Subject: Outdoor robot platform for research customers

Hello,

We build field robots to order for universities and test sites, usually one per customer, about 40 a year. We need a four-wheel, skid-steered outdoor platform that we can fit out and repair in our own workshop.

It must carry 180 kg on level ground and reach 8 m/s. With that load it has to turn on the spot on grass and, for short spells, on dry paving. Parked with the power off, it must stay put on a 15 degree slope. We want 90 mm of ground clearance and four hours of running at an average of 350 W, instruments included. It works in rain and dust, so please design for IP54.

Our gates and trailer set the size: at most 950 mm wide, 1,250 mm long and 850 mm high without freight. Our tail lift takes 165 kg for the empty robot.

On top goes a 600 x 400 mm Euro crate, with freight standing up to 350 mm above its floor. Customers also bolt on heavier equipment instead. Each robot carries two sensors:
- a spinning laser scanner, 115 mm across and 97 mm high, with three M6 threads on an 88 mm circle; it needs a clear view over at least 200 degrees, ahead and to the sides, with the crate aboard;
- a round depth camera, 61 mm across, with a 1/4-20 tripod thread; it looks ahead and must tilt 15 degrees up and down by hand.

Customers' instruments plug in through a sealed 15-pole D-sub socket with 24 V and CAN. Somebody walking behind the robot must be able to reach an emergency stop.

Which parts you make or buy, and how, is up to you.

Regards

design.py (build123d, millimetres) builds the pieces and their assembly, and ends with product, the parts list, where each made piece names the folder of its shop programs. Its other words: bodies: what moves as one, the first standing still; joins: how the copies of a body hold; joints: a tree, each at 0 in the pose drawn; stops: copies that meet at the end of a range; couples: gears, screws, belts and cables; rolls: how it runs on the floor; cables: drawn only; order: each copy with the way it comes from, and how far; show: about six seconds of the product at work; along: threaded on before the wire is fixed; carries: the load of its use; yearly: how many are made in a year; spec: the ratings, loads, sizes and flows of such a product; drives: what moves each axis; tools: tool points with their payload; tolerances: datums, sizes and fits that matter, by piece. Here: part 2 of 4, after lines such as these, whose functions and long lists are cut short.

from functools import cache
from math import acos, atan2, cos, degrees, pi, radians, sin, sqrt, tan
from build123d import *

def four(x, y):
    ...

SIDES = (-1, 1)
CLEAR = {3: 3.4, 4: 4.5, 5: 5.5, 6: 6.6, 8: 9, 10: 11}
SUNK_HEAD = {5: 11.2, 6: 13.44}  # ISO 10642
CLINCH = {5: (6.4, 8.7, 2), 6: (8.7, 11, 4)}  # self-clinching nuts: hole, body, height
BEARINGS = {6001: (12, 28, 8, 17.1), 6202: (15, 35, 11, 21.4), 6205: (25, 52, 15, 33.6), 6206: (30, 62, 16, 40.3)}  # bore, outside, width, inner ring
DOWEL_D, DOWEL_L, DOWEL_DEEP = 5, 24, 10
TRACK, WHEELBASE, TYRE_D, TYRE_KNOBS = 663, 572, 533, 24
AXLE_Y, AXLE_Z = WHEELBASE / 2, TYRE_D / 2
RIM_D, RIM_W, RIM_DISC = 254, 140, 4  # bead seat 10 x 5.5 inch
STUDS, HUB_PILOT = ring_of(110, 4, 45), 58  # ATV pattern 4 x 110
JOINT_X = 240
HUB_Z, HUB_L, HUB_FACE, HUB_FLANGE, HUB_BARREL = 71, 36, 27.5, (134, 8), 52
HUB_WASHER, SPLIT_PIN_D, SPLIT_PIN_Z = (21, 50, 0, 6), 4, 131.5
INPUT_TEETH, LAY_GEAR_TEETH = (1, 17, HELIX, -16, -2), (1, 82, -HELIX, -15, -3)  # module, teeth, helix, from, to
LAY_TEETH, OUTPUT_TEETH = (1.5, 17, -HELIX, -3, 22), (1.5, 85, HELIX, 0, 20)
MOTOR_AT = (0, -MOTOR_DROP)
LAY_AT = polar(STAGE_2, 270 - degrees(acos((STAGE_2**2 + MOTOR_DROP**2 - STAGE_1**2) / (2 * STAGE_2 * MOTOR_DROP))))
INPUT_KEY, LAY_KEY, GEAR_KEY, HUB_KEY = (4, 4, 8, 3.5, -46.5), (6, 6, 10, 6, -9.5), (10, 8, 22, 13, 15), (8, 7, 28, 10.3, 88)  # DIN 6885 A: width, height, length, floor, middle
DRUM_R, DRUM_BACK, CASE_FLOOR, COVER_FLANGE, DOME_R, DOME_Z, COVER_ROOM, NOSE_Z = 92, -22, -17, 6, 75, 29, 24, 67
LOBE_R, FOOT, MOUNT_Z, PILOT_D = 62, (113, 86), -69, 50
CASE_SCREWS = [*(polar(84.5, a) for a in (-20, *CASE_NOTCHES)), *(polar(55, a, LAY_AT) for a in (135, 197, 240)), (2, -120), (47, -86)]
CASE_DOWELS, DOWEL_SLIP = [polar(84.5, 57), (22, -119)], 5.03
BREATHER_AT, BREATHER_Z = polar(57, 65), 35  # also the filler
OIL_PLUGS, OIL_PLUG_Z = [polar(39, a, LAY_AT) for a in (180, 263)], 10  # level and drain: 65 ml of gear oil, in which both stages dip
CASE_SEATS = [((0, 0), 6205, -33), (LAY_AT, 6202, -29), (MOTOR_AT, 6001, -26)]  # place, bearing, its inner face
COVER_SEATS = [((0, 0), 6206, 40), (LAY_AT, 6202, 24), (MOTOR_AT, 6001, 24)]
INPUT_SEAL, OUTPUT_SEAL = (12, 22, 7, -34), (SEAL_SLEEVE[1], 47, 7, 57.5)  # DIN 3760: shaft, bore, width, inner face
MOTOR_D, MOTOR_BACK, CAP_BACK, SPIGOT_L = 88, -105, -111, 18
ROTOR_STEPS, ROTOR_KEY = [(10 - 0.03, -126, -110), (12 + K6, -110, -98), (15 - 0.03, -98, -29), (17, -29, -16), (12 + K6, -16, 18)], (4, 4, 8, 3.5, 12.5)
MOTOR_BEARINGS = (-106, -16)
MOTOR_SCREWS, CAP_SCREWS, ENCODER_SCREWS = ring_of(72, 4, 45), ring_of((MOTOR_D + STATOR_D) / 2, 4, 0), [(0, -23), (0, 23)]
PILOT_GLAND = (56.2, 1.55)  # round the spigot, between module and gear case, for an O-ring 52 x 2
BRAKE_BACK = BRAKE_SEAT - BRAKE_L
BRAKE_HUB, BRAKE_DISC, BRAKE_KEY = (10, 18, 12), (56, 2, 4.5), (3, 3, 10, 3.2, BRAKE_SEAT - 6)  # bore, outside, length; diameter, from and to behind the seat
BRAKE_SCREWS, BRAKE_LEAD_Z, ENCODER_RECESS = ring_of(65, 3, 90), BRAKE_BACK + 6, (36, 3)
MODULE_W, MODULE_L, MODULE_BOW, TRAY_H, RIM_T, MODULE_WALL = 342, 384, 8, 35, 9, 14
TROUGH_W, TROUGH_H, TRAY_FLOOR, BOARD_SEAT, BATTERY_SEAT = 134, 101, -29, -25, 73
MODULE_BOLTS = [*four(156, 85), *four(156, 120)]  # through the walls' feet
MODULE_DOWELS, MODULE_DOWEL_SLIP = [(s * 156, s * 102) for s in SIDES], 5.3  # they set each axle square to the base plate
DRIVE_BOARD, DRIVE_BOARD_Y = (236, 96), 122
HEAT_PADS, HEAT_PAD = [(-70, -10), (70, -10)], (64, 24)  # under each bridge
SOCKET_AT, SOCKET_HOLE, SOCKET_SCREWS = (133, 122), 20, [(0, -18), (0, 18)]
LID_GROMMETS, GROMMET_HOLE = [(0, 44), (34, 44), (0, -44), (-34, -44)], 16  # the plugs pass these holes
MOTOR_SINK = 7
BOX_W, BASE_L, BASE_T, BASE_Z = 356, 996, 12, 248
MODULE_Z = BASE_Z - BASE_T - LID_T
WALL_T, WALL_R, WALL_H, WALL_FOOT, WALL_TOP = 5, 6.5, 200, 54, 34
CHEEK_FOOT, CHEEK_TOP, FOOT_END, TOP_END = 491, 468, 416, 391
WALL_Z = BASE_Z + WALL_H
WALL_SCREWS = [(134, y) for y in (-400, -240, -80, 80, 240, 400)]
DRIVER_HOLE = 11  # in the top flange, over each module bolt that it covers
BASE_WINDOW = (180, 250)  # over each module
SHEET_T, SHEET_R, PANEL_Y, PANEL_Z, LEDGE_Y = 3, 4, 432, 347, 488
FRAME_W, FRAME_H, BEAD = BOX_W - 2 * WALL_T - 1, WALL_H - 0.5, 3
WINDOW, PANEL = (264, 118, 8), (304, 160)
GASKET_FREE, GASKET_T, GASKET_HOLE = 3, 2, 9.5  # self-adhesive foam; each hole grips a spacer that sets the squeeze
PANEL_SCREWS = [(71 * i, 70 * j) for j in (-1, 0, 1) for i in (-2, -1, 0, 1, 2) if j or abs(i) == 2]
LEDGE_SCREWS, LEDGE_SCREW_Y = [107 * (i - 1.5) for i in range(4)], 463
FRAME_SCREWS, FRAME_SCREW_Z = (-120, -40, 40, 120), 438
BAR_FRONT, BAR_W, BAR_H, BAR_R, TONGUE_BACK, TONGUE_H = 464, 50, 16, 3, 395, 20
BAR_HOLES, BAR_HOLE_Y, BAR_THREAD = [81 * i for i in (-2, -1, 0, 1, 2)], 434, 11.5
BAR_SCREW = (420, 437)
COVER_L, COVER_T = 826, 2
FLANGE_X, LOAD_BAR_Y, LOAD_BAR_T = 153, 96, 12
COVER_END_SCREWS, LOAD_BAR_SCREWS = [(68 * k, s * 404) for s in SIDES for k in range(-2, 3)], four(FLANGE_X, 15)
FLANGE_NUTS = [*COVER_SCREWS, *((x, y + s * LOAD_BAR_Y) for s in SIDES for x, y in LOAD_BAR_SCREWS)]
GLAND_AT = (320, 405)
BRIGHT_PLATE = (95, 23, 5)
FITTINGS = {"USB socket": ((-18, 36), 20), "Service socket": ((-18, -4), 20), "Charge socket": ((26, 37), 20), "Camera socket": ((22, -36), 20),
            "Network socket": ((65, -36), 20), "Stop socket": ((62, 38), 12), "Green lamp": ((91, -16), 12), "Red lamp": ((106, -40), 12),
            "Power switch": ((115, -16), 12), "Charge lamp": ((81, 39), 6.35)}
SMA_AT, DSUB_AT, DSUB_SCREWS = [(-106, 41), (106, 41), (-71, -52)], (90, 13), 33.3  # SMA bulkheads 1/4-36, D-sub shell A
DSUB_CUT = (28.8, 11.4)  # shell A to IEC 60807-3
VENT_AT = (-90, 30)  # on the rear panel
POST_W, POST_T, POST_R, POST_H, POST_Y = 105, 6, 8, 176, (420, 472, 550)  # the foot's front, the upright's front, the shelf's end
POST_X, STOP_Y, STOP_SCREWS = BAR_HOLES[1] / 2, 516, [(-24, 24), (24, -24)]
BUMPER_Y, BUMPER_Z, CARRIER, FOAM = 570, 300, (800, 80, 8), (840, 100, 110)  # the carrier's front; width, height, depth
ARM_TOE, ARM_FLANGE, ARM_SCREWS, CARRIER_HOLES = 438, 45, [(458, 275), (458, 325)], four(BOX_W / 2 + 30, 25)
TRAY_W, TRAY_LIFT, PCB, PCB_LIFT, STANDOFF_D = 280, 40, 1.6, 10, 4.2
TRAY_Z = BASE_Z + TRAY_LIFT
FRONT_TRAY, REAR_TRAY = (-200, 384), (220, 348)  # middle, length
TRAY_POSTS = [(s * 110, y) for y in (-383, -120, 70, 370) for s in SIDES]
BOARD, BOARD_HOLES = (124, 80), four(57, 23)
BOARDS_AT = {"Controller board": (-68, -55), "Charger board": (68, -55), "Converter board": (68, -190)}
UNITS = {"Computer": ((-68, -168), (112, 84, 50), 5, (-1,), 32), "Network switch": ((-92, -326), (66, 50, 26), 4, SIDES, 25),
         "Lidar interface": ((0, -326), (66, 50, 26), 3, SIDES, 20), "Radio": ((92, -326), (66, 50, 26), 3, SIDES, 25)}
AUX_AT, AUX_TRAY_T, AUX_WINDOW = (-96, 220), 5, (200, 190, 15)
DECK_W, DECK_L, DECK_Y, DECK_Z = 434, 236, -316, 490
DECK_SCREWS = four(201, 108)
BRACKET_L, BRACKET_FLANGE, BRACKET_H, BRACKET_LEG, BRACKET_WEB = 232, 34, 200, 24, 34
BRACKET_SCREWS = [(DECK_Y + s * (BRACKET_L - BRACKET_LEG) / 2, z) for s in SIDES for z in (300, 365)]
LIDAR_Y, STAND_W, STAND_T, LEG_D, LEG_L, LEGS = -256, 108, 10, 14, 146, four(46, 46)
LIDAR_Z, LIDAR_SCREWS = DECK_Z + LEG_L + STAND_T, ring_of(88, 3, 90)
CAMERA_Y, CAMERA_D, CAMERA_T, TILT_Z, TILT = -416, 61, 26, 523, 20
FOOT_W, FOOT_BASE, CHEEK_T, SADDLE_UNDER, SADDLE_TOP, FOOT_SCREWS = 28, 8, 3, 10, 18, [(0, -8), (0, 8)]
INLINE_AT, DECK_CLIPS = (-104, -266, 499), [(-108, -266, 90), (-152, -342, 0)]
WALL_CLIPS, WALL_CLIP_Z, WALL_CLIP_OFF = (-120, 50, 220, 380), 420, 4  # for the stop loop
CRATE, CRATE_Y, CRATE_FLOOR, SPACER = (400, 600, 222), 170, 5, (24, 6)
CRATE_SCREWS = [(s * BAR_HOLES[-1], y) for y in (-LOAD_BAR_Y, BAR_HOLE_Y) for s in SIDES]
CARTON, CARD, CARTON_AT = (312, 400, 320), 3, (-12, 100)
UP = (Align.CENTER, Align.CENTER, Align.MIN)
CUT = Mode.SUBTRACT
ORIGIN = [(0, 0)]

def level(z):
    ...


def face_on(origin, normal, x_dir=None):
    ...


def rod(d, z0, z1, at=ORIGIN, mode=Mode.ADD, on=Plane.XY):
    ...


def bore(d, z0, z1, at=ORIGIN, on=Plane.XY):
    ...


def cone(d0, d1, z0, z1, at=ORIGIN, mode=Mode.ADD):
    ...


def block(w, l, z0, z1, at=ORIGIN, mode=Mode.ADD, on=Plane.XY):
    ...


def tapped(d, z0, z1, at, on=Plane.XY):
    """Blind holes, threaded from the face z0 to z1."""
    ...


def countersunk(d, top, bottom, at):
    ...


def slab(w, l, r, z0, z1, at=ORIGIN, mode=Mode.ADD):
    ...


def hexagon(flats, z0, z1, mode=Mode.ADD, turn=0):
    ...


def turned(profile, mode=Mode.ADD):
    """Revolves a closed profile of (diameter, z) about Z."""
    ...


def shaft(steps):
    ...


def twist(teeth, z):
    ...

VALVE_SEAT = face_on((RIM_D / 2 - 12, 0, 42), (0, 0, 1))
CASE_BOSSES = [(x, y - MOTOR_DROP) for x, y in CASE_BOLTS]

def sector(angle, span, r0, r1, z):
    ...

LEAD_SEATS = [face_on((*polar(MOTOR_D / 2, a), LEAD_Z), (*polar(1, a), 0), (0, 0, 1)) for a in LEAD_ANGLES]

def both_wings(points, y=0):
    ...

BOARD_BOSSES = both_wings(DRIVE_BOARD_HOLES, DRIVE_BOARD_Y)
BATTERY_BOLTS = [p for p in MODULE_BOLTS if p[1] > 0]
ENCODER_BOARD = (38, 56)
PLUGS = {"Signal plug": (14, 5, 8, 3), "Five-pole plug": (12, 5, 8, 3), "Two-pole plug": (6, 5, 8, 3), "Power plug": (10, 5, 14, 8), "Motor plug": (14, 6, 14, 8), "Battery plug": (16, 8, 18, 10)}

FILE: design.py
# The plugs of each board: name, kind, the way the mouth looks (degrees from +x), place along that edge
SOCKETS = {
    "Drive board": [("imu", "Signal plug", 270, -104), ("motor a", "Motor plug", 270, -70), ("encoder a", "Five-pole plug", 270, -18), ("bus", "Signal plug", 270, 0),
                    ("encoder b", "Five-pole plug", 270, 16), ("charge", "Power plug", 270, 34), ("motor b", "Motor plug", 270, 70), ("battery", "Battery plug", 270, 100),
                    ("heat a", "Signal plug", 270, -51), ("heat b", "Signal plug", 270, 51), ("pack", "Signal plug", 0, 28), ("brake", "Two-pole plug", 270, -34)],
    "Encoder board": [("a", "Signal plug", 0, 0), ("b", "Signal plug", 180, 0)],
    "Controller board": [*((f"bus {k}", "Signal plug", 90, -30 + 22 * k) for k in range(4)), ("host", "Signal plug", 270, -44), ("can", "Signal plug", 270, -22),
                         ("stop", "Signal plug", 270, 0), ("panel", "Five-pole plug", 270, 21), ("supply", "Power plug", 270, 42), ("pack", "Signal plug", 90, -48)],
    "Charger board": [*((f"pack {k}", "Power plug", 90, -42 + 18 * k) for k in range(5)), ("inlet a", "Motor plug", 270, -45), ("inlet b", "Motor plug", 270, -26),
                      ("lamp", "Signal plug", 270, -7), ("converter", "Power plug", 270, 10)],
    "Converter board": [("inlet", "Power plug", 90, 10), ("switch", "Signal plug", 90, 32), ("controller", "Power plug", 90, -32), *((name, "Power plug", 270, -40 + 20 * k) for k, name in enumerate(("computer", "network", "lidar", "radio", "payload")))],
}
BOARD_SIZES = {"Drive board": DRIVE_BOARD, "Encoder board": ENCODER_BOARD, **{name: BOARD for name in BOARDS_AT}}


def socket_place(board, way, along):
    """The middle of a socket's mouth on the board's edge."""
    w, l = BOARD_SIZES[board]
    return {0: (w / 2, along), 90: (along, l / 2), 180: (-w / 2, along), 270: (along, -l / 2)}[way]


def make_plug(kind):
    w, h, inside, over = PLUGS[kind]
    with BuildPart() as plug:
        block(inside, w, 0, h, [(-inside / 2, 0)])
        block(over, w - 1, 0.4, h - 0.4, [(over / 2, 0)])
        block(over + 3, 2, h - 0.4, h + 0.8, [(over / 2 - 1.5, w / 4)])
    return plug.part


def unit_screws(name):
    return [(s * (UNITS[name][1][0] / 2 + 6), 0) for s in SIDES]


def unit_ports(name):
    count = UNITS[name][2]
    return [(UNITS[name][1][0] - 4) / count * (k - (count - 1) / 2) for k in range(count)]


def make_unit(name):
    """A finned case with two ears, and a plug in each port."""
    _, (w, l, h), _, ends, long = UNITS[name]
    with BuildPart() as unit:
        slab(w, l, 3, 0, h)
        slab(w + 23, 24, 3, 0, 3)
        block(3, l, h - 4, h, [(x, 0) for x in range(-(w // 16) * 8 + 8, w // 2 - 7, 8)], CUT)
        block(14, long, 6, 18, [(x, end * (l + long) / 2) for x in unit_ports(name) for end in ends])
        bore(CLEAR[5], 0, 3, unit_screws(name))
    return unit.part


# Base plate and box

BASE_BOLTS = [(x, y + s * AXLE_Y) for s in SIDES for x, y in MODULE_BOLTS]
BASE_DOWELS = [(x, y + s * AXLE_Y) for s in SIDES for x, y in MODULE_DOWELS]
BASE_WALL_SCREWS = [(s * x, y) for s in SIDES for x, y in WALL_SCREWS]
BASE_LEDGE_SCREWS = [(x, s * LEDGE_SCREW_Y) for s in SIDES for x in LEDGE_SCREWS]
BASE_THREADS = [*BASE_WALL_SCREWS, *BASE_LEDGE_SCREWS, *TRAY_POSTS]


def make_base_plate():
    with BuildPart() as plate:
        slab(BOX_W, BASE_L, 2, 0, BASE_T)
        slab(*BASE_WINDOW, 20, 0, BASE_T, [(0, s * AXLE_Y) for s in SIDES], CUT)
        bore(CLEAR[6], 0, BASE_T, BASE_BOLTS)
        bore(MODULE_DOWEL_SLIP, 0, BASE_T, BASE_DOWELS)
        bore(6, 0, BASE_T, BASE_THREADS)
    return plate.part


def folded(plane, corners, t, r):
    """The section of a bent sheet, from the corners of its outside face; the metal lies to their left."""
    ways = [(Vector(b) - Vector(a)).normalized() for a, b in zip(corners, corners[1:])]
    lefts = [Vector(-w.Y, w.X) * t for w in ways]
    inside = [Vector(p) + a + b for p, a, b in zip(corners, [Vector(), *lefts], [*lefts, Vector()])]
    with BuildSketch(plane) as section:
        with BuildLine():
            FilletPolyline(*corners, radius=r + t)
            FilletPolyline(*inside, radius=r)
            Line(corners[0], inside[0])
            Line(corners[-1], inside[-1])
        make_face()
    return section.sketch


WALL_RELIEF = (5, 15)
WALL_HOLES = {CLEAR[6]: [*((s * BAR_SCREW[0], BAR_SCREW[1] - BASE_Z) for s in SIDES), *((y, z - BASE_Z) for y, z in ARM_SCREWS)], CLINCH[6][0]: [(y, z - BASE_Z) for y, z in BRACKET_SCREWS]}
FOOT_HOLES = [(x, y) for x, y in (*WALL_SCREWS, *BASE_BOLTS) if x > 0]
COVERED_BOLTS = [(x, y) for x, y in BASE_BOLTS if abs(y) < TOP_END]
GLAND_HOLE = {16.2: [(-GLAND_AT[0], GLAND_AT[1] - BASE_Z)]}


@cache
def make_right_wall():
    """Its outside face is x = 0, its foot z = 0."""
    with BuildPart() as wall:
        extrude(folded(Plane.XZ, [(-WALL_FOOT, 0), (0, 0), (0, WALL_H), (-WALL_TOP, WALL_H)], WALL_T, WALL_R), FOOT_END, both=True)
        block(200, 100, WALL_H - WALL_RELIEF[1], WALL_H, [(0, s * (TOP_END + 50)) for s in SIDES], CUT)
        with BuildSketch(Plane.YZ):
            Polygon((-CHEEK_FOOT, 0), (CHEEK_FOOT, 0), (CHEEK_TOP, WALL_H), (-CHEEK_TOP, WALL_H), align=None)
            Rectangle(2 * (FOOT_END + WALL_RELIEF[0]), 2 * WALL_RELIEF[1], mode=CUT)
            with Locations((0, WALL_H)):
                Rectangle(2 * (TOP_END + WALL_RELIEF[0]), 2 * WALL_RELIEF[1], mode=CUT)
        extrude(amount=-WALL_T)
        for d, places in WALL_HOLES.items():
            bore(d, -WALL_T, 0, places, Plane.YZ)
        bore(7, 0, WALL_T, [(x - BOX_W / 2, y) for x, y in FOOT_HOLES])
        bore(CLINCH[5][0], WALL_H - WALL_T, WALL_H, [(x - BOX_W / 2, y) for x, y in FLANGE_NUTS if x > 0])
        bore(DRIVER_HOLE, WALL_H - WALL_T, WALL_H, [(x - BOX_W / 2, y) for x, y in COVERED_BOLTS if x > 0])
    return wall.part


def make_left_wall():
    with BuildPart() as wall:
        mirror(make_right_wall(), Plane.YZ)
        for d, places in GLAND_HOLE.items():
            bore(d, 0, WALL_T, places, Plane.YZ)
    return wall.part


FRAME_HOLES = [*((x, z + PANEL_Z - BASE_Z) for x, z in PANEL_SCREWS), *((x, FRAME_SCREW_Z - BASE_Z) for x in FRAME_SCREWS)]


def make_end_frame():
    """Its outside face is y = 0, the underside of its ledge z = 0."""
    with BuildPart() as frame:
        extrude(folded(Plane.YZ, [(PANEL_Y - LEDGE_Y, 0), (SHEET_T, 0), (SHEET_T, FRAME_H)], SHEET_T, SHEET_R), FRAME_W / 2, both=True)
        fillet(frame.edges().filter_by(Axis.Z).group_by(Axis.Y)[0], 5)
        with BuildSketch(Plane.XZ):
            with Locations((0, PANEL_Z - BASE_Z)):
                RectangleRounded(*WINDOW)
        extrude(amount=-SHEET_T, mode=CUT)
        bore(6, -SHEET_T, 0, FRAME_HOLES, Plane.XZ)
        bore(7, 0, SHEET_T, [(x, PANEL_Y - LEDGE_SCREW_Y) for x in LEDGE_SCREWS])
    return frame.part


# The end bar's front is y = 0, its top z = 0
TONGUE = (BAR_FRONT - PANEL_Y + SHEET_T, BAR_FRONT - TONGUE_BACK)
BAR_TOP_HOLES = [(x, BAR_FRONT - BAR_HOLE_Y) for x in BAR_HOLES]
BAR_LEDGE_HOLES = [(x, BAR_FRONT - y) for x, y in COVER_END_SCREWS if y > 0]
BAR_Z = WALL_Z + BAR_H


def make_end_bar():
    with BuildPart() as bar:
        slab(BOX_W, BAR_W, BAR_R + 1, -BAR_H, 0, [(0, BAR_W / 2)])
        fillet(bar.faces().sort_by(Axis.Z)[-1].edges(), BAR_R)
        block(BOX_W - 2 * WALL_T, TONGUE[1] - TONGUE[0], -BAR_H - TONGUE_H, -BAR_H, [(0, sum(TONGUE) / 2)])
        tapped(6, 0, -BAR_THREAD, BAR_TOP_HOLES)
        tapped(5, -BAR_H, -BAR_H - 10, BAR_LEDGE_HOLES)
        tapped(5, -TONGUE[0], -TONGUE[0] - 11, [(x, FRAME_SCREW_Z - BAR_Z) for x in FRAME_SCREWS], Plane.XZ)
        for s in SIDES:
            tapped(6, s * (BOX_W / 2 - WALL_T), s * (BOX_W / 2 - WALL_T - 17), [(BAR_FRONT - BAR_SCREW[0], BAR_SCREW[1] - BAR_Z)], Plane.YZ)
    return bar.part


def make_seam_sealant():
    """Beads in the box's inside corners, and outside under the walls' bends; they also fill the walls' bend reliefs and the gaps round the end frames. The floor is z = 0."""
    outside, inside, foot, frame, tongue = BOX_W / 2, BOX_W / 2 - WALL_T, BOX_W / 2 - WALL_FOOT, PANEL_Y - SHEET_T, WALL_H - TONGUE_H
    wide, deep = WALL_RELIEF
    runs = [(foot - BEAD, foot, 0, frame, 0, BEAD), (foot, inside, FOOT_END, frame, 0, BEAD), (0, inside, frame - BEAD, PANEL_Y, 0, BEAD),  # from and to in x, y and z
            (inside - WALL_R, outside, FOOT_END, FOOT_END + wide, 0, deep), (inside, outside, TOP_END, TOP_END + wide, WALL_H - deep, WALL_H),
            (inside - BEAD, inside, frame - BEAD, frame, 0, tongue), (FRAME_W / 2, inside, frame, PANEL_Y, 0, WALL_H), (0, inside, frame, PANEL_Y, FRAME_H, WALL_H),
            (inside - BEAD, inside, TOP_END, frame, tongue - BEAD, tongue), (outside - WALL_TOP, inside, TOP_END, TONGUE_BACK, tongue, WALL_H),
            (inside - BEAD, outside, 0, FOOT_END, 0, BEAD + 1)]
    sheets = [*placed("End frame", make_end_frame()), *placed("Left wall", make_left_wall()), *placed("Right wall", make_right_wall())]
    with BuildPart() as sealant:
        for x0, x1, y0, y1, z0, z1 in runs:
            block(x1 - x0, y1 - y0, z0, z1, four((x0 + x1) / 2, (y0 + y1) / 2))
        add([Pos(Z=-BASE_Z) * sheet for sheet in sheets], mode=CUT)
    return sealant.part


def make_load_bar():
    with BuildPart() as bar:
        slab(BOX_W, BAR_W, 4, 0, LOAD_BAR_T)
        bore(6, 0, LOAD_BAR_T, [(x, 0) for x in BAR_HOLES])
        countersunk(5, LOAD_BAR_T, 0, LOAD_BAR_SCREWS)
    return bar.part


def make_top_cover():
    with BuildPart() as cover:
        slab(BOX_W - 4, COVER_L, 3, 0, COVER_T)
        bore(6.5, 0, COVER_T, [*FLANGE_NUTS, *COVER_END_SCREWS])
    return cover.part


def make_cover_gasket():
    with BuildPart() as gasket:
        slab(BOX_W - 22, COVER_L, 3, 0, GASKET_FREE)
        slab(BOX_W - 2 * WALL_TOP, 2 * TONGUE_BACK, 3, 0, GASKET_FREE, mode=CUT)
        bore(GASKET_HOLE, 0, GASKET_FREE, [*FLANGE_NUTS, *COVER_END_SCREWS])
    return gasket.part


def make_panel_gasket():
    with BuildPart() as gasket:
        slab(*PANEL, 5, 0, GASKET_FREE)
        slab(*WINDOW, 0, GASKET_FREE, mode=CUT)
        bore(GASKET_HOLE, 0, GASKET_FREE, PANEL_SCREWS)
    return gasket.part


DSUB_HOLES = [(DSUB_AT[0] + s * DSUB_SCREWS / 2, DSUB_AT[1]) for s in SIDES]


def make_connector_panel():
    with BuildPart() as panel:
        slab(*PANEL, 5, 0, SHEET_T)
        bore(CLINCH[5][0], 0, SHEET_T, PANEL_SCREWS)
        for place, d in FITTINGS.values():
            bore(6.5 if d < 7 else d + 0.2, 0, SHEET_T, [place])
        bore(6.5, 0, SHEET_T, SMA_AT)
        with BuildSketch():
            with Locations(DSUB_AT):
                RectangleRounded(*DSUB_CUT, 1.5)
                SlotCenterToCenter(DSUB_SCREWS, 3.2)
        extrude(amount=SHEET_T, mode=CUT)
    return panel.part


def make_rear_panel():
    with BuildPart() as panel:
        slab(*PANEL, 5, 0, SHEET_T)
        bore(CLINCH[5][0], 0, SHEET_T, PANEL_SCREWS)
        bore(12.2, 0, SHEET_T, [VENT_AT])
    return panel.part


def make_antenna_plate():
    with BuildPart() as plate:
        slab(*BRIGHT_PLATE, 0, SHEET_T)
        bore(CLEAR[5], 0, SHEET_T, [(s * 35.5, 0) for s in SIDES])
    return plate.part


BOARD_POSTS = [(x + u, y + v) for x, y in BOARDS_AT.values() for u, v in BOARD_HOLES]
UNIT_NUTS = [(at[0] + u, at[1] + v) for name, (at, *_) in UNITS.items() for u, v in unit_screws(name)]


def on_aux(points):
    """Places on the payload battery, which lies lengthwise on its back."""
    return [(AUX_AT[0] + y, AUX_AT[1] + x) for x, y in points]


AUX_SOCKET_SCREWS = on_aux([(SOCKET_AT[0] + u, SOCKET_AT[1] + v) for u, v in SOCKET_SCREWS])


def tray_plate(tray, t, holes):
    slab(TRAY_W, tray[1], 6, 0, t)
    for d, places in holes.items():
        bore(d, 0, t, [(x, y - tray[0]) for x, y in places])


def make_electronics_tray():
    with BuildPart() as tray:
        tray_plate(FRONT_TRAY, SHEET_T, {CLEAR[6]: TRAY_POSTS[:4], STANDOFF_D: BOARD_POSTS, CLINCH[5][0]: UNIT_NUTS})
    return tray.part


def make_battery_tray():
    with BuildPart() as tray:
        tray_plate(REAR_TRAY, AUX_TRAY_T, {CLEAR[6]: TRAY_POSTS[4:], CLINCH[6][0]: on_aux(BATTERY_BOLTS), SOCKET_HOLE: on_aux([SOCKET_AT]), 3: AUX_SOCKET_SCREWS})
        slab(*AUX_WINDOW, 0, AUX_TRAY_T, mode=CUT)
    return tray.part


def make_tray_post():
    with BuildPart() as post:
        hexagon(10, 0, TRAY_LIFT)
        rod(6, -10, 0)
        bore(6, TRAY_LIFT - 12, TRAY_LIFT)
    return post.part


# Panel fittings: the panel's outside face is z = 0


def barrel(d, length, front):
    """A threaded barrel behind the panel, and the profile in front of it."""
    turned([(0, -length), (d - 1, -length), (d, 0.5 - length), (d, 0), *front])


def make_usb_socket():
    with BuildPart() as socket:
        slab(27, 29, 3, 0, 3)
        barrel(20, 16, [(22, 0), (22, 7), (19, 7), (19, 3), (0, 3)])
        bore(3, 1, 3, four(10, 11))
    return socket.part


def make_usb_insert():
    with BuildPart() as insert:
        rod(19, 3, 8)
        block(13, 5.5, 4, 8, mode=CUT)
        block(11, 1.8, 4, 7.5, [(0, 0.8)])
    return insert.part


def make_service_socket():
    with BuildPart() as socket:
        barrel(20, 16, [(29, 0), (29, 3), (26, 6), (22, 6), (22, 3), (17, 3), (16, 9), (0, 10)])
        slab(9, 10, 3, 0, 3, [(0, -15)])
    return socket.part


def make_charge_socket():
    with BuildPart() as socket:
        hexagon(34, 0, 4, turn=30)
        barrel(20, 18, [(33, 0), (33, 10), (29, 11), (29, 21), (26, 24), (0, 24)])
        with BuildSketch(Plane.YZ):  # the strap of the cap
            with BuildLine():
                ThreePointArc((-6, 23), (-30, 27), (-37, 2))
                ThreePointArc((-8, 22), (-29, 25.3), (-35, 2))
                Line((-6, 23), (-8, 22))
                Line((-37, 2), (-35, 2))
            make_face()
        extrude(amount=4.5, both=True)
        rod(16, 0, 3, [(0, -37)])
    return socket.part


def make_dome(d, z0, z1):
    with BuildPart() as dome:
        rod(d, z0, z1)
        fillet(dome.edges().sort_by(Axis.Z)[-1], min(d / 3, z1 - z0 - 0.5))
    return dome.part


def make_flap_socket():
    with BuildPart() as socket:
        slab(31, 35, 5, 0, 4)
        barrel(20, 18, [(27, 0), (27, 14), (0, 14)])
        block(14, 8, 4, 14, [(0, 14)])
        rod(6, -13, 13, [(17, 12)], on=Plane.YZ)
    return socket.part


def make_socket_flap():
    with BuildPart() as flap:
        turned([(0, 14), (26, 14), (26, 18), (24, 20), (20, 20), (19, 19), (0, 19)])
        slab(10, 9, 2, 15, 17.5, [(0, -14)])
    return flap.part


def make_bezel(thread, d, high):
    with BuildPart() as bezel:
        barrel(thread, 16, [(d, 0), (d, high - 1), (d - 2, high), (0, high)])
    return bezel.part


def make_stop_plug():
    with BuildPart() as plug:
        turned([(0, 4), (17, 4), (17, 16), (14, 18), (13, 26), (7, 30), (0, 30)])
    return plug.part


def make_power_switch():
    with BuildPart() as switch:
        barrel(12, 20, [(19, 0), (19, 1), (11, 1), (11, 9), (4, 9), (6, 22), (4, 24), (0, 24)])
        hexagon(14, 1, 4)
    return switch.part


def make_dsub_frame():
    with BuildPart() as frame:
        slab(47, 20, 2, 0, 10)
        slab(27.5, 10.7, 1.5, -9, 0)
        bore(3, 0, 7, [(s * DSUB_SCREWS / 2, 0) for s in SIDES])
    return frame.part


def dsub_outline(w, h):
    with BuildSketch(level(11)) as shell:
        Trapezoid(w, h, 80, rotation=180)
        fillet(shell.vertices(), 2)
    return shell.sketch


def make_dsub_shell():
    with BuildPart() as shell:
        slab(39.2, 12.5, 1, 10, 11)
        extrude(dsub_outline(27, 9.5), 5)
        extrude(dsub_outline(25, 7.9), 5, mode=CUT)
        rod(5, 11, 16, [(s * DSUB_SCREWS / 2, 0) for s in SIDES])
        bore(2.8, 12, 16, [(s * DSUB_SCREWS / 2, 0) for s in SIDES])
    return shell.part


def make_dsub_insert():
    with BuildPart() as insert:
        extrude(dsub_outline(25, 7.9), 6)
        bore(1, 14, 17, [(2.74 * (k - (n - 1) / 2), y) for n, y in ((8, 1.42), (7, -1.42)) for k in range(n)])
    return insert.part


def make_sma_bulkhead():
    with BuildPart() as jack:
        barrel(6.35, 12, [(6.35, 9), (0, 9)])
        hexagon(9, 0, 3)
    return jack.part


def make_blade_antenna():
    with BuildPart() as antenna:
        with BuildSketch(level(50)) as blade:
            Polygon((-4.5, -3), (4.5, -3), (4.5, 8), (10, 17), (10.5, 36), (9, 146), (-9, 146), (-10.5, 36), (-10, 17), (-4.5, 8), align=None)
            fillet(blade.vertices().group_by(Axis.Y)[-1], 5)
        extrude(amount=8)
        chamfer(antenna.faces().sort_by(Axis.Z)[-1].edges(), 1)
        turned([(6.35, 3), (11, 3), (11, 30), (8, 34), (8, 51), (0, 51), (0, 10), (6.35, 10)])
        block(23, 2.5, 49, 59, [(0, 37)])
    return antenna.part


ROD_LEAN, ROD_OFF = 8, 21


def make_antenna_elbow():
    with BuildPart() as elbow:
        hexagon(9, 3, 11)
        rod(7, 11, ROD_OFF)
        with Locations(Pos(Z=ROD_OFF) * Rot(X=ROD_LEAN - 90)):
            Box(9, 9, 10)
            Cylinder(4, 14, align=UP)
            with Locations((0, 0, 12)):
                Cylinder(6.5, 8, align=UP)
        bore(6.35, 3, 10)
    return elbow.part


def make_rod_antenna():
    with BuildPart() as antenna:
        turned([(0, 20), (13, 20), (14, 34), (13, 40), (9.5, 43), (9, 150), (8, 224), (5, 227), (0, 227)])
        block(0.6, 16, 22, 38, [(s * 3, 0) for s in SIDES], CUT)  # the seams and the pin of its knuckle
        rod(3, -7.3, 7.3, [(0, 31)], on=Plane.YZ)
    return antenna.part


def make_cable_tie(d):
    with BuildPart() as tie:
        rod(d + 2, -1.25, 1.25)
        block(4, 4.5, -2, 2, [(d / 2 + 2.5, 0)])
        bore(d, -2, 2)
    return tie.part


def make_tie_mount():
    with BuildPart() as mount:
        slab(23, 16, 3, 0, 3)
        block(5, 14, 3, 9, [(s * 8.5, 0) for s in SIDES])
        block(23, 6, 4.5, 7, mode=CUT)
        bore(CLEAR[5], 0, 3)
    return mount.part


def make_lock_nut(d, flats, high):
    with BuildPart() as nut:
        hexagon(flats, 0, high)
        bore(d, 0, high)
    return nut.part


POST_SCREWS = [(s * POST_X, BAR_HOLE_Y - POST_Y[1]) for s in SIDES]
STOP_HOLES = [(x, y + STOP_Y - POST_Y[1]) for x, y in STOP_SCREWS]


def make_stop_post():
    """The upright's front is y = 0, the underside of its foot z = 0."""
    toe, end = POST_Y[0] - POST_Y[1], POST_Y[2] - POST_Y[1]
    with BuildPart() as post:
        for corners in ([(toe, 0), (POST_T, 0), (POST_T, POST_H / 2)], [(end, POST_H), (0, POST_H), (0, POST_H / 2)]):
            extrude(folded(Plane.YZ, corners, POST_T, POST_R), POST_W / 2, both=True)
        tips = post.edges().filter_by(Axis.Z).group_by(Axis.Y)
        fillet([*tips[0], *tips[-1]], POST_R)
        countersunk(6, POST_T, 0, POST_SCREWS)
        bore(CLEAR[5], POST_H - POST_T, POST_H, STOP_HOLES)
    return post.part


def make_stop_station():
    with BuildPart() as station:
        slab(68, 68, 6, 0, 48)
        chamfer(station.faces().sort_by(Axis.Z)[-1].edges(), 2)
        bore(5, 0, 11, STOP_SCREWS)
        rod(12, 34, 46, [(0, 24)], on=Plane.YZ)
        rod(12, -46, -34, [(0, 24)], on=Plane.YZ)  # for the bumper's lead
    return station.part


def make_stop_button():
    with BuildPart() as button:
        turned([(0, 48), (29, 48), (29, 56), (22, 56), (22, 64), (40, 66), (40, 73), (30, 78), (0, 80)])
    return button.part


def make_bumper_arm():
    """The face on the wall is x = 0, the face on the carrier y = 0."""
    with BuildPart() as arm:
        extrude(folded(Plane.XY, [(ARM_FLANGE, 0), (0, 0), (0, ARM_TOE - BUMPER_Y)], WALL_T, WALL_R), CARRIER[1] / 2, both=True)
        bore(CLEAR[6], 0, WALL_T, [(y - BUMPER_Y, z - BUMPER_Z) for y, z in ARM_SCREWS], Plane.YZ)
        bore(CLEAR[5], 0, WALL_T, [(x - BOX_W / 2, z) for x, z in CARRIER_HOLES if x > 0], Plane.XZ)
    return arm.part


def make_bumper_carrier():
    w, h, t = CARRIER
    with BuildPart() as carrier:
        slab(w, h, 5, 0, t)
        bore(5, 0, t, CARRIER_HOLES)
    return carrier.part


def make_bumper_foam():
    w, h, deep = FOAM
    with BuildPart() as foam:
        slab(w, h, 20, CARRIER[2], CARRIER[2] + deep)
        fillet(foam.faces().sort_by(Axis.Z)[-1].edges(), 15)
    return foam.part


def make_cable_gland():
    with BuildPart() as gland:
        turned([(7, -10), (16, -10), (16, 0), (15, 0), (15, 6), (19, 6), (19, 15), (13, 20), (7, 20)])
        hexagon(19, 0, 3.5)
        bore(7, 0, 4)
    return gland.part


# Deck, stand and sensors

DECK_LEGS = [(x, y + LIDAR_Y - DECK_Y) for x, y in LEGS]
DECK_FOOT = [(x, y + CAMERA_Y - DECK_Y) for x, y in FOOT_SCREWS]


def make_deck():
    with BuildPart() as deck:
        slab(DECK_W, DECK_L, 1.5, 0, SHEET_T)
        bore(7, 0, SHEET_T, DECK_SCREWS)
        bore(CLEAR[5], 0, SHEET_T, [*DECK_LEGS, *DECK_FOOT])
    return deck.part


BRACKET_Z = DECK_Z - SHEET_T
BRACKET_HOLES = [*((y - DECK_Y, z - BRACKET_Z) for y, z in BRACKET_SCREWS), *((s * (BAR_SCREW[0] + DECK_Y), BAR_SCREW[1] - BRACKET_Z) for s in SIDES)]


def make_deck_bracket():
    """The face on the wall is x = 0, the face under the deck z = 0."""
    with BuildPart() as bracket:
        extrude(folded(Plane.XZ, [(BRACKET_FLANGE, 0), (0, 0), (0, -BRACKET_H)], SHEET_T, SHEET_R), BRACKET_L / 2, both=True)
        with BuildSketch(Plane.YZ):
            with Locations((0, -BRACKET_WEB - BRACKET_H / 2)):
                RectangleRounded(BRACKET_L - 2 * BRACKET_LEG, BRACKET_H, 10)
        extrude(amount=SHEET_T, mode=CUT)
        bore(7, 0, SHEET_T, BRACKET_HOLES, Plane.YZ)
        bore(7, -SHEET_T, 0, [(x - BOX_W / 2, y) for x, y in DECK_SCREWS if x > 0])
    return bracket.part


def make_stand_leg():
    with BuildPart() as leg:
        shaft([(LEG_D, 0, LEG_L)])
        tapped(5, 0, 11, ORIGIN)
        tapped(5, LEG_L, LEG_L - 11, ORIGIN)
    return leg.part


def make_stand_top():
    with BuildPart() as top:
        slab(STAND_W, STAND_W, 3, 0, STAND_T)
        bore(CLEAR[5], 0, STAND_T, LEGS)
        bore(CLEAR[6], 0, STAND_T, LIDAR_SCREWS)
    return top.part


def make_lidar_base():
    fins = [p for z in (3, 8, 13) for p in ((110, z), (105, z + 0.5), (105, z + 2), (110, z + 2.5))]
    with BuildPart() as base:
        turned([(0, 0), (108, 0), *fins, (110, 21), (12, 21), (12, 60), (0, 60)])
        extrude(sector(270, 48, 51, 56, 0), 21, mode=CUT)
        rod(12, -64, -50, [(0, 10)], on=Plane.XZ)
        bore(6, 0, 8, LIDAR_SCREWS)
    return base.part


def make_lidar_window():
    with BuildPart() as window:
        turned([(102, 21), (110, 21), (114, 91), (108, 91)])
        extrude(sector(270, 48, 51, 55, 0), 21)
    return window.part


def make_lidar_cap():
    with BuildPart() as cap:
        turned([(0, 91), (115, 91), (115, 92.5), (110, 94), (38, 96), (36, 95), (34, 96.5), (0, 96.5)])
    return cap.part


def make_lidar_rotor():
    with BuildPart() as rotor:
        turned([(12.1, 21.1), (24, 21.1), (24, 24), (94, 24), (94, 88), (0, 88), (0, 60.1), (12.1, 60.1)])
        block(80, 20, 30, 82, [(0, -45)], CUT)
        rod(28, 35, 38, [(s * 15, 56) for s in SIDES], on=Plane.XZ)
    return rotor.part


def make_inline_plug():
    collars = [p for z in (6, 13, 36, 45, 82) for p in ((15, z), (18, z + 0.5), (18, z + 4.5), (15, z + 5))]
    with BuildPart() as plug:
        turned([(0, -8), (9, -8), (9, 0), (15, 2), *collars, (15, 94), (9, 99), (0, 99)])
    return plug.part

def make_deck_clip():
    high = INLINE_AT[2] - DECK_Z
    with BuildPart() as clip:
        slab(20, 7, 1.5, 0, 3.5)
        rod(13, -2, 2, [(0, high)], on=Plane.XZ)
        block(3, 3, high + 5, high + 17)
        rod(5, -2, 2, [(s * 2.2, high + 18) for s in SIDES], on=Plane.XZ)
        bore(9, -4, 4, [(0, high)], Plane.XZ)
    return clip.part


def make_wall_clip():
    with BuildPart() as clip:
        slab(16, 16, 2, 0, 1.5)
        block(6, 7, 1.5, WALL_CLIP_OFF + 3)
        bore(3, -3, 3, [(0, WALL_CLIP_OFF)], Plane.YZ)
        block(6, 2, WALL_CLIP_OFF, WALL_CLIP_OFF + 3, mode=CUT)
    return clip.part


# The camera's foot and saddle are drawn about the tilt axis, which is x
FOOT_FLOOR = DECK_Z - TILT_Z
SADDLE_W, SADDLE_CHEEK, SADDLE_LOW = FOOT_W - 2 * CHEEK_T - 0.06, 5, -7


def foot_roof(y):
    """The height of the foot's cheeks, on which the saddle stops."""
    return SADDLE_UNDER / cos(radians(TILT)) - abs(y) * tan(radians(TILT))


FOOT_PROFILE = [(-FOOT_W / 2, FOOT_FLOOR), (FOOT_W / 2, FOOT_FLOOR), *((y, foot_roof(y)) for y in (FOOT_W / 2, 5, -5, -FOOT_W / 2))]


def make_camera_foot():
    with BuildPart() as foot:
        with BuildSketch(Plane.YZ):
            Polygon(*FOOT_PROFILE, align=None)
        extrude(amount=FOOT_W / 2, both=True)
        block(FOOT_W - 2 * CHEEK_T, FOOT_W, FOOT_FLOOR + FOOT_BASE, 20, mode=CUT)
        bore(4.1, -FOOT_W, FOOT_W, on=Plane.YZ)
        bore(5, FOOT_FLOOR, FOOT_FLOOR + FOOT_BASE, FOOT_SCREWS)
    return foot.part


def make_camera_saddle():
    with BuildPart() as saddle:
        block(FOOT_W, CAMERA_T, SADDLE_UNDER, SADDLE_TOP)
        block(SADDLE_CHEEK, 14, SADDLE_LOW, SADDLE_UNDER, [(s * (SADDLE_W - SADDLE_CHEEK) / 2, 0) for s in SIDES])
        bore(4, -FOOT_W, FOOT_W, on=Plane.YZ)
        bore(6.6, SADDLE_UNDER, SADDLE_TOP)  # for the tripod screw, 1/4-20
    return saddle.part


CAMERA_UP = CAMERA_D / 2 - 0.5
CAMERA_PORT = Pos(0, 5, CAMERA_UP) * Rot(Y=-128) * Pos(Z=CAMERA_D / 2 - 1)


def make_camera():
    with BuildPart() as camera:
        rod(CAMERA_D, -CAMERA_T / 2, CAMERA_T / 2, [(0, CAMERA_UP)], on=Plane.XZ)
        fillet(camera.edges().filter_by(GeomType.CIRCLE), 1.5)
        block(40, 40, -5, 0, mode=CUT)
        bore(57, CAMERA_T / 2 - 2, CAMERA_T, [(0, CAMERA_UP)], Plane.XZ)
        bore(6.35, 0, 7)
        block(11, 7, -5, 5, mode=CUT, on=Plane(CAMERA_PORT))
    return camera.part


def make_camera_window():
    with BuildPart() as glass:
        rod(57, CAMERA_T / 2 - 2, CAMERA_T / 2, [(0, CAMERA_UP)], on=Plane.XZ)
        bore(8, CAMERA_T / 2 - 0.5, CAMERA_T, [(0, CAMERA_UP + 15)], Plane.XZ)
        rod(4, CAMERA_T / 2 - 1, CAMERA_T / 2, [(0, CAMERA_UP + 15)], on=Plane.XZ)
        block(14, 2.5, CAMERA_T / 2 - 0.5, CAMERA_T, [(0, CAMERA_UP - 3)], CUT, Plane.XZ)
    return glass.part


def make_camera_plug():
    with BuildPart() as plug:
        slab(11, 7, 2, -5, 21)
    return plug.part


# Crate


def make_crate():
    w, l, h = CRATE
    with BuildPart() as crate:
        slab(w - 40, l - 36, 10, 0, 16)
        slab(w - 28, l - 28, 10, 16, h)
        slab(w - 18, l - 14, 8, h - 33, h)
        for inset, z in ((3, 16), (1, h - 36), (0, h - 4)):
            slab(w - 2 * inset, l - 2 * inset, 14, z, z + 4)
        block(4, l - 8, 20, h - 36, [(s * 145, 0) for s in SIDES])
        block(w - 8, 4, 20, h - 36, [(0, y) for y in (-245, -80, 80, 245)])
        for x, y in four(w / 2 - 16, l / 2 - 16):  # corner ribs, which flare into the flanges
            with BuildSketch(Plane((x, y, 0), (x / abs(x), y / abs(y), 0), (y / abs(y), -x / abs(x), 0))):
                Polygon((-3, 20), (12, 20), (6, 40), (6, h - 56), (14, h - 36), (-3, h - 36), align=None)
            extrude(amount=2, both=True)
        block(140, l - 10, h - 45, h - 42)
        slab(w - 46, l - 42, 7, CRATE_FLOOR, h, mode=CUT)
        slab(w - 34, l - 34, 7, 20, h, mode=CUT)
        block(6, 14, h - 4, h, four(w / 2 - 5.5, l / 2 - 45), CUT)
        block(120, 60, h - 85, h - 55, [(0, l / 2)], CUT)  # hand hole
        countersunk(6, CRATE_FLOOR, 0, [(x, y - CRATE_Y) for x, y in CRATE_SCREWS])
    return crate.part


def make_crate_spacer():
    with BuildPart() as spacer:
        rod(SPACER[0], 0, SPACER[1])
        bore(CLEAR[6], 0, SPACER[1])
    return spacer.part


def make_carton():
    with BuildPart() as carton:
        block(*CARTON[:2], 0, CARTON[2])
        fillet(carton.edges(), CARD)
        block(CARTON[0] - 2 * CARD, CARTON[1] - 2 * CARD, CARD, CARTON[2] - CARD, mode=CUT)
        block(CARTON[0] - 2 * CARD, 3, CARTON[2] - CARD - 2, CARTON[2] - CARD - 0.5, [(0, s * CARTON[1] / 2) for s in SIDES], CUT)  # the seams under the flaps
        block(2, CARTON[1], CARTON[2] - CARD, CARTON[2], mode=CUT)
    return carton.part


# Standard parts

KEY_FLATS = {3: 2, 4: 2.5, 5: 3, 6: 4, 6.35: 4}


def shank(d, length):
    return [(0, -length), (0.8 * d, -length), (d, 0.1 * d - length)]


@cache
def make_cap_screw(d, length):
    head, flats = {3: (5.5, 2.5), 4: (7, 3), 5: (8.5, 4), 6: (10, 5), 6.35: (9.5, 4.8), 8: (13, 6)}[d]
    with BuildPart() as screw:
        turned([*shank(d, length), (d, 0), (head, 0), (head, 0.9 * d), (0.9 * head, d), (0, d)])
        hexagon(flats, 0.45 * d, d, CUT)
    return screw.part


@cache
def make_button_screw(d, length):
    head, high = {3: (5.7, 1.65), 4: (7.6, 2.2), 5: (9.5, 2.75), 6: (10.5, 3.3)}[d]
    with BuildPart() as screw:
        with BuildSketch(Plane.XZ):
            with BuildLine():
                Polyline((0.22 * head, high), (0, high), *((w / 2, z) for w, z in shank(d, length)), (d / 2, 0), (head / 2, 0), (head / 2, 0.15 * high))
                ThreePointArc((head / 2, 0.15 * high), (0.385 * head, 0.66 * high), (0.22 * head, high))
            make_face()
        revolve(axis=Axis.Z)
        hexagon(KEY_FLATS[d] - 0.2, 0.4 * high, high, CUT)
    return screw.part


@cache
def make_sunk_screw(d, length):
    with BuildPart() as screw:
        turned([*shank(d, length), (d, (d - SUNK_HEAD[d]) / 2), (SUNK_HEAD[d], 0), (0, 0)])
        hexagon(KEY_FLATS[d], -0.4 * d, 0, CUT)
    return screw.part


def make_nyloc_nut():
    d, flats, body, high = 6, 10, 5.2, 7
    with BuildPart() as nut:
        hexagon(flats, 0, body)
        cone(0.94 * flats, 0.8 * flats, body, high)
        bore(d, 0, high)
    return nut.part


@cache
def make_clinch_nut(d):
    hole, body, high = CLINCH[d]
    with BuildPart() as nut:
        turned([(d, -0.9), (hole, -0.9), (hole, 0), (body, 0), (body, high), (d, high)])
    return nut.part


def make_dowel():
    with BuildPart() as dowel:
        shaft([(DOWEL_D, 0, DOWEL_L)])
    return dowel.part


def raceway(land, w):
    return [(land, 0), (land, 0.3 * w), (land - 1.2, 0.4 * w), (land - 1.2, 0.6 * w), (land, 0.7 * w), (land, w)]


@cache
def make_inner_ring(size):
    d, _, w, land = BEARINGS[size]
    with BuildPart() as ring:
        turned([(d + 0.6, 0), *raceway(land, w), (d + 0.6, w), (d, w - 0.3), (d, 0.3)])
    return ring.part


@cache
def make_outer_ring(size):
    _, d, w, land = BEARINGS[size]
    with BuildPart() as ring:
        turned([(d - 0.6, 0), (d, 0.3), (d, w - 0.3), (d - 0.6, w), *raceway(land + 0.1, w)[::-1]])
    return ring.part


# Where everything lies; left and right are as seen from the front

FLIP = Rot(X=180)
WHEELS = {"front left": (-1, -1), "front right": (1, -1), "rear left": (-1, 1), "rear right": (1, 1)}


def at(frames, points=ORIGIN, z=0, turn=Rot()):
    return [frame * Pos(x, y, z) * turn for frame in frames for x, y in points]


def meshed(gear, place, turn, mate, mate_place):
    """The angle at which the mate has a gap opposite the gear's tooth."""
    way, z = degrees(atan2(mate_place[1] - place[1], mate_place[0] - place[0])), (gear[3] + gear[4]) / 2
    phase = (way - turn - twist(gear, z)) * gear[1] / 360
    return (way + 180 - twist(mate, z) - (0.5 - phase) * 360 / mate[1]) % (360 / mate[1])


def keyed(frames, key):
    return at(frames, [(key[3], 0)], key[4])


LAY_TURN = meshed(OUTPUT_TEETH, (0, 0), 0, LAY_TEETH, LAY_AT)
INPUT_TURN = meshed(LAY_GEAR_TEETH, LAY_AT, LAY_TURN, INPUT_TEETH, MOTOR_AT)
WORLD = [Location()]
GEARBOXES = [Plane((x * JOINT_X, y * AXLE_Y, AXLE_Z), (0, x, 0), (x, 0, 0)).location for x, y in WHEELS.values()]
LAYS, INPUTS = at(GEARBOXES, [LAY_AT], 0, Rot(Z=LAY_TURN)), at(GEARBOXES, [MOTOR_AT], 0, Rot(Z=INPUT_TURN))
MOTORS = at(GEARBOXES, [MOTOR_AT], MOUNT_Z - MODULE_WALL)
ROTORS, HUBS, RIMS = at(MOTORS, turn=Rot(Z=INPUT_TURN)), at(GEARBOXES, z=HUB_Z), at(GEARBOXES, z=TRACK / 2 - JOINT_X)
MODULES = [Pos(0, s * AXLE_Y, MODULE_Z) for s in SIDES]
WINGS = [module * Rot(Z=turn) for module in MODULES for turn in (0, 180)]
ENDS = [Rot(), Rot(Z=180)]
FRAME_FACES = [end * Plane.XZ.location * Pos(0, PANEL_Z, PANEL_Y) for end in ENDS]
PANELS = at(FRAME_FACES, z=-SHEET_T - GASKET_T)
FRONT, REAR = PANELS[:1], PANELS[1:]
AUX = Plane((*AUX_AT, TRAY_Z + AUX_TRAY_T), (0, 1, 0), (0, 0, -1)).location
DECK, LIDAR, PIVOT = [Pos(0, DECK_Y, DECK_Z)], [Pos(0, LIDAR_Y, LIDAR_Z)], [Pos(0, CAMERA_Y, TILT_Z)]
CAMERA, CHEEKS = at(PIVOT, z=SADDLE_TOP), [PIVOT[0] * Rot(Y=90 * s) * Pos(Z=FOOT_W / 2) for s in SIDES]
POST = [Pos(POST_X, POST_Y[1], BAR_Z)]
BUMPER, BUMPER_CLIP = [face_on((0, BUMPER_Y, BUMPER_Z), (0, 1, 0)).location], face_on((-1, POST_Y[1] + POST_T, 500), (0, 1, 0), (0, 0, 1)).location
STATION, POST_CLIP = [Pos(POST_X, STOP_Y, BAR_Z + POST_H) * Rot(Z=180)], face_on((-80, POST_Y[1] + POST_T, 550), (0, 1, 0), (0, 0, 1)).location
COIL, COIL_R, COIL_PITCH, COIL_TIES = Pos(-12, -440, 505) * Rot(X=31), 52, -5, (240, 330)  # the camera's lead
TIE_MOUNTS = {(-142, 70): 0, (-142, 0): 0, (-142, -70): 90, (-71, -70): 90, (0, -70): 90, (71, -70): 90, (-71, 70): 90}


def on_wall(side, y, z, off=0):
    return face_on((side * (BOX_W / 2 + off), y, z), (side, 0, 0)).location


def on_plate(place):
    return SHEET_T if place[1] > 0 and place[0] else 0


def under_head(place):
    return on_plate(place) + 3 * (place in TIE_MOUNTS)


def fitting(*names, z=0, turn=Rot()):
    return at(FRONT, [FITTINGS[name][0] for name in names], z, turn)


def threaded(d):
    return fitting(*(name for name in FITTINGS if FITTINGS[name][1] == d), z=-SHEET_T, turn=FLIP)


BEARING_PLACES = {"Output bearing": (6205, at(GEARBOXES, z=CASE_SEATS[0][2])), "Wheel bearing": (6206, at(GEARBOXES, z=COVER_SEATS[0][2])),
                  "Lay bearing": (6202, [g * Pos(Z=z) for g in LAYS for z in (CASE_SEATS[1][2], COVER_SEATS[1][2])]),
                  "Input bearing": (6001, [g * Pos(Z=z) for g in INPUTS for z in (CASE_SEATS[2][2], COVER_SEATS[2][2])]),
                  "Motor bearing": (6001, [g * Pos(Z=z) for g in MOTORS for z in MOTOR_BEARINGS])}
PLACES = {
    "Base plate": at(WORLD, z=BASE_Z - BASE_T),
    "Module bolt": at(WORLD, sorted(BASE_BOLTS), BASE_Z + WALL_T),
    "Module housing": MODULES, "Module lid": MODULES, "Lid seal": MODULES,
    "Module dowel": at(MODULES, MODULE_DOWELS, -DOWEL_DEEP),
    "Grommet": at(MODULES, LID_GROMMETS),
    "Drive board": at(WINGS, [(0, DRIVE_BOARD_Y)], BOARD_SEAT),
    "Thermal pad": at(MODULES, both_wings(HEAT_PADS, DRIVE_BOARD_Y), BOARD_SEAT - 1),
    "Drive board screw": at(MODULES, BOARD_BOSSES, BOARD_SEAT + PCB),
    "Battery socket": [*at(WINGS, [SOCKET_AT], BOARD_SEAT - 1), *at([AUX], [SOCKET_AT], AUX_TRAY_T)],
    "Inertial unit": at(MODULES, [(-SOCKET_AT[0], SOCKET_AT[1])], BOARD_SEAT - 1),
    "Battery": [*at(WINGS, z=-TRAY_H), AUX],
    "Motor housing": MOTORS, "Motor cap": MOTORS, "Motor stator": MOTORS, "Motor rotor": ROTORS, "Rotor shaft": ROTORS,
    "Wave spring": at(MOTORS, z=MOTOR_BEARINGS[0] - 2),
    "Encoder magnet": at(ROTORS, z=ROTOR_STEPS[0][1] - 0.5),
    "Brake body": MOTORS, "Brake disc": ROTORS, "Tail key": keyed(ROTORS, BRAKE_KEY),
    "Brake screw": at(MOTORS, BRAKE_SCREWS, BRAKE_BACK, FLIP),
    "Encoder board": at(MOTORS, z=BRAKE_BACK, turn=Rot(Y=180)),
    "Encoder screw": at(MOTORS, ENCODER_SCREWS, BRAKE_BACK - PCB, FLIP),
    "Motor cap screw": at(MOTORS, CAP_SCREWS, CAP_BACK, FLIP),
    "Lead grommet": [motor * seat.location for motor in MOTORS for seat in LEAD_SEATS],
    "Pilot O-ring": at(MOTORS, z=MODULE_WALL - PILOT_GLAND[1] / 2),
    "Small sealing washer": at(MOTORS, MOTOR_SCREWS, MODULE_WALL - MOTOR_SINK), "Motor screw": at(MOTORS, MOTOR_SCREWS, MODULE_WALL - MOTOR_SINK + 1),
    "Coupling hub": [rotor * place for rotor in ROTORS for place in (Pos(Z=SPIGOT_L), Pos(Z=SPIGOT_L + 13) * FLIP)],
    "Coupling spider": at(ROTORS, z=SPIGOT_L),
    "Rotor key": keyed(ROTORS, ROTOR_KEY), "Input key": keyed(INPUTS, INPUT_KEY), "Lay key": keyed(LAYS, LAY_KEY),
    "Gear key": keyed(GEARBOXES, GEAR_KEY), "Hub key": keyed(GEARBOXES, HUB_KEY),
    "Gear case": GEARBOXES, "Gear cover": GEARBOXES, "Input pinion": INPUTS, "Lay shaft": LAYS, "Lay gear": LAYS, "Output shaft": GEARBOXES, "Output gear": GEARBOXES,
    "Gear spacer": GEARBOXES, "Lay spacer": LAYS, "Seal sleeve": GEARBOXES,
    "Input seal": at(INPUTS, z=INPUT_SEAL[3]),
    "Output seal": at(GEARBOXES, z=OUTPUT_SEAL[3] + OUTPUT_SEAL[2], turn=FLIP),
    "Case dowel": at(GEARBOXES, CASE_DOWELS, -DOWEL_DEEP),
    "Case screw": at(GEARBOXES, CASE_SCREWS, COVER_FLANGE),
    "Oil plug": at(GEARBOXES, OIL_PLUGS, OIL_PLUG_Z), "Breather": at(GEARBOXES, [BREATHER_AT], BREATHER_Z),
    "Gearbox bolt": at(GEARBOXES, CASE_BOSSES, COVER_FLANGE),
    **{f"{name} {ring} ring": places for name, (_, places) in BEARING_PLACES.items() for ring in ("inner", "outer")},
    "Wheel hub": HUBS,
    "Wheel stud": at(HUBS, STUDS, HUB_FACE - HUB_FLANGE[1]),
    "Hub washer": at(HUBS, z=HUB_L), "Hub nut": at(HUBS, z=HUB_L + HUB_WASHER[3]), "Split pin": at(GEARBOXES, z=SPLIT_PIN_Z, turn=Rot(X=90)),
    "Rim": RIMS, "Valve": at(RIMS, turn=VALVE_SEAT.location),
    "Tyre": at(RIMS, turn=Rot(Z=180 / TYRE_KNOBS)),
    "Wheel nut": at(HUBS, STUDS, HUB_FACE + RIM_DISC),
    "Left wall": [Pos(-BOX_W / 2, 0, BASE_Z)], "Right wall": [Pos(BOX_W / 2, 0, BASE_Z)],
    "Wall screw": at(WORLD, BASE_WALL_SCREWS, BASE_Z + WALL_T),
    "Flange nut": at(WORLD, sorted(FLANGE_NUTS), WALL_Z - WALL_T, FLIP),
    "Wall nut": [on_wall(s, y, z, -WALL_T) * FLIP for s in SIDES for y, z in BRACKET_SCREWS],
    "Cable gland": [on_wall(-1, -GLAND_AT[0], GLAND_AT[1])],
    "Wall clip": [*(on_wall(-1, y, WALL_CLIP_Z) for y in WALL_CLIPS), POST_CLIP, BUMPER_CLIP],
    "Gland nut": [on_wall(-1, -GLAND_AT[0], GLAND_AT[1], -WALL_T) * FLIP],
    "End frame": at(ENDS, [(0, -PANEL_Y)], BASE_Z),
    "Ledge screw with thread lock": at(WORLD, BASE_LEDGE_SCREWS, BASE_Z + SHEET_T),
    "Frame screw with thread lock": at(FRAME_FACES, [(x, FRAME_SCREW_Z - PANEL_Z) for x in FRAME_SCREWS]),
    "End bar": at(ENDS, [(0, -BAR_FRONT)], BAR_Z),
    "Bar screw": [on_wall(s, y * BAR_SCREW[0], BAR_SCREW[1], SHEET_T * (y < 0)) for s in SIDES for y in SIDES],
    "Seam sealant": at(WORLD, z=BASE_Z),
    "Panel gasket": PANELS, "Connector panel": at(FRONT, z=-SHEET_T), "Rear panel": at(REAR, z=-SHEET_T),
    "Panel nut": at(PANELS, PANEL_SCREWS, -SHEET_T, FLIP), "Panel spacer": at(PANELS, PANEL_SCREWS),
    "Antenna plate": at(FRAME_FACES[:1], [(s * 106.5, 70) for s in SIDES]),
    "Tie mount": [FRAME_FACES[0] * Pos(*p, on_plate(p)) * Rot(Z=turn) for p, turn in TIE_MOUNTS.items()],
    "Panel screw": [*at(FRAME_FACES[:1], [p for p in PANEL_SCREWS if not under_head(p)]), *at(FRAME_FACES[1:], PANEL_SCREWS)],
    "Long panel screw": [FRAME_FACES[0] * Pos(*p, under_head(p)) for p in PANEL_SCREWS if under_head(p)],
    **{name: fitting(name) for name in FITTINGS},
    "USB insert": fitting("USB socket"), "Cap rivet": fitting("Charge socket"), "Clear flap": fitting("Camera socket"), "Black flap": fitting("Network socket"),
    "Stop plug": fitting("Stop socket"), "Green lens": fitting("Green lamp"), "Red lens": fitting("Red lamp"),
    "Large lock nut": threaded(20),
    "Small lock nut": [*threaded(12), *at(REAR, [VENT_AT], -SHEET_T, FLIP)],
    "Bulkhead nut": [*threaded(6.35), *at(FRONT, SMA_AT, -SHEET_T, FLIP)],
    "Antenna bulkhead": at(FRONT, SMA_AT),
    "Blade antenna": [FRONT[0] * Pos(*place) * Rot(Z=lean) for place, lean in zip(SMA_AT, (3.5, -6.5))],
    "Antenna elbow": at(FRONT, SMA_AT[2:]), "Rod antenna": at(FRONT, SMA_AT[2:], ROD_OFF, Rot(X=ROD_LEAN - 90)),
    **{name: at(FRONT, [DSUB_AT]) for name in ("Payload socket", "Payload socket shell", "Payload socket insert")},
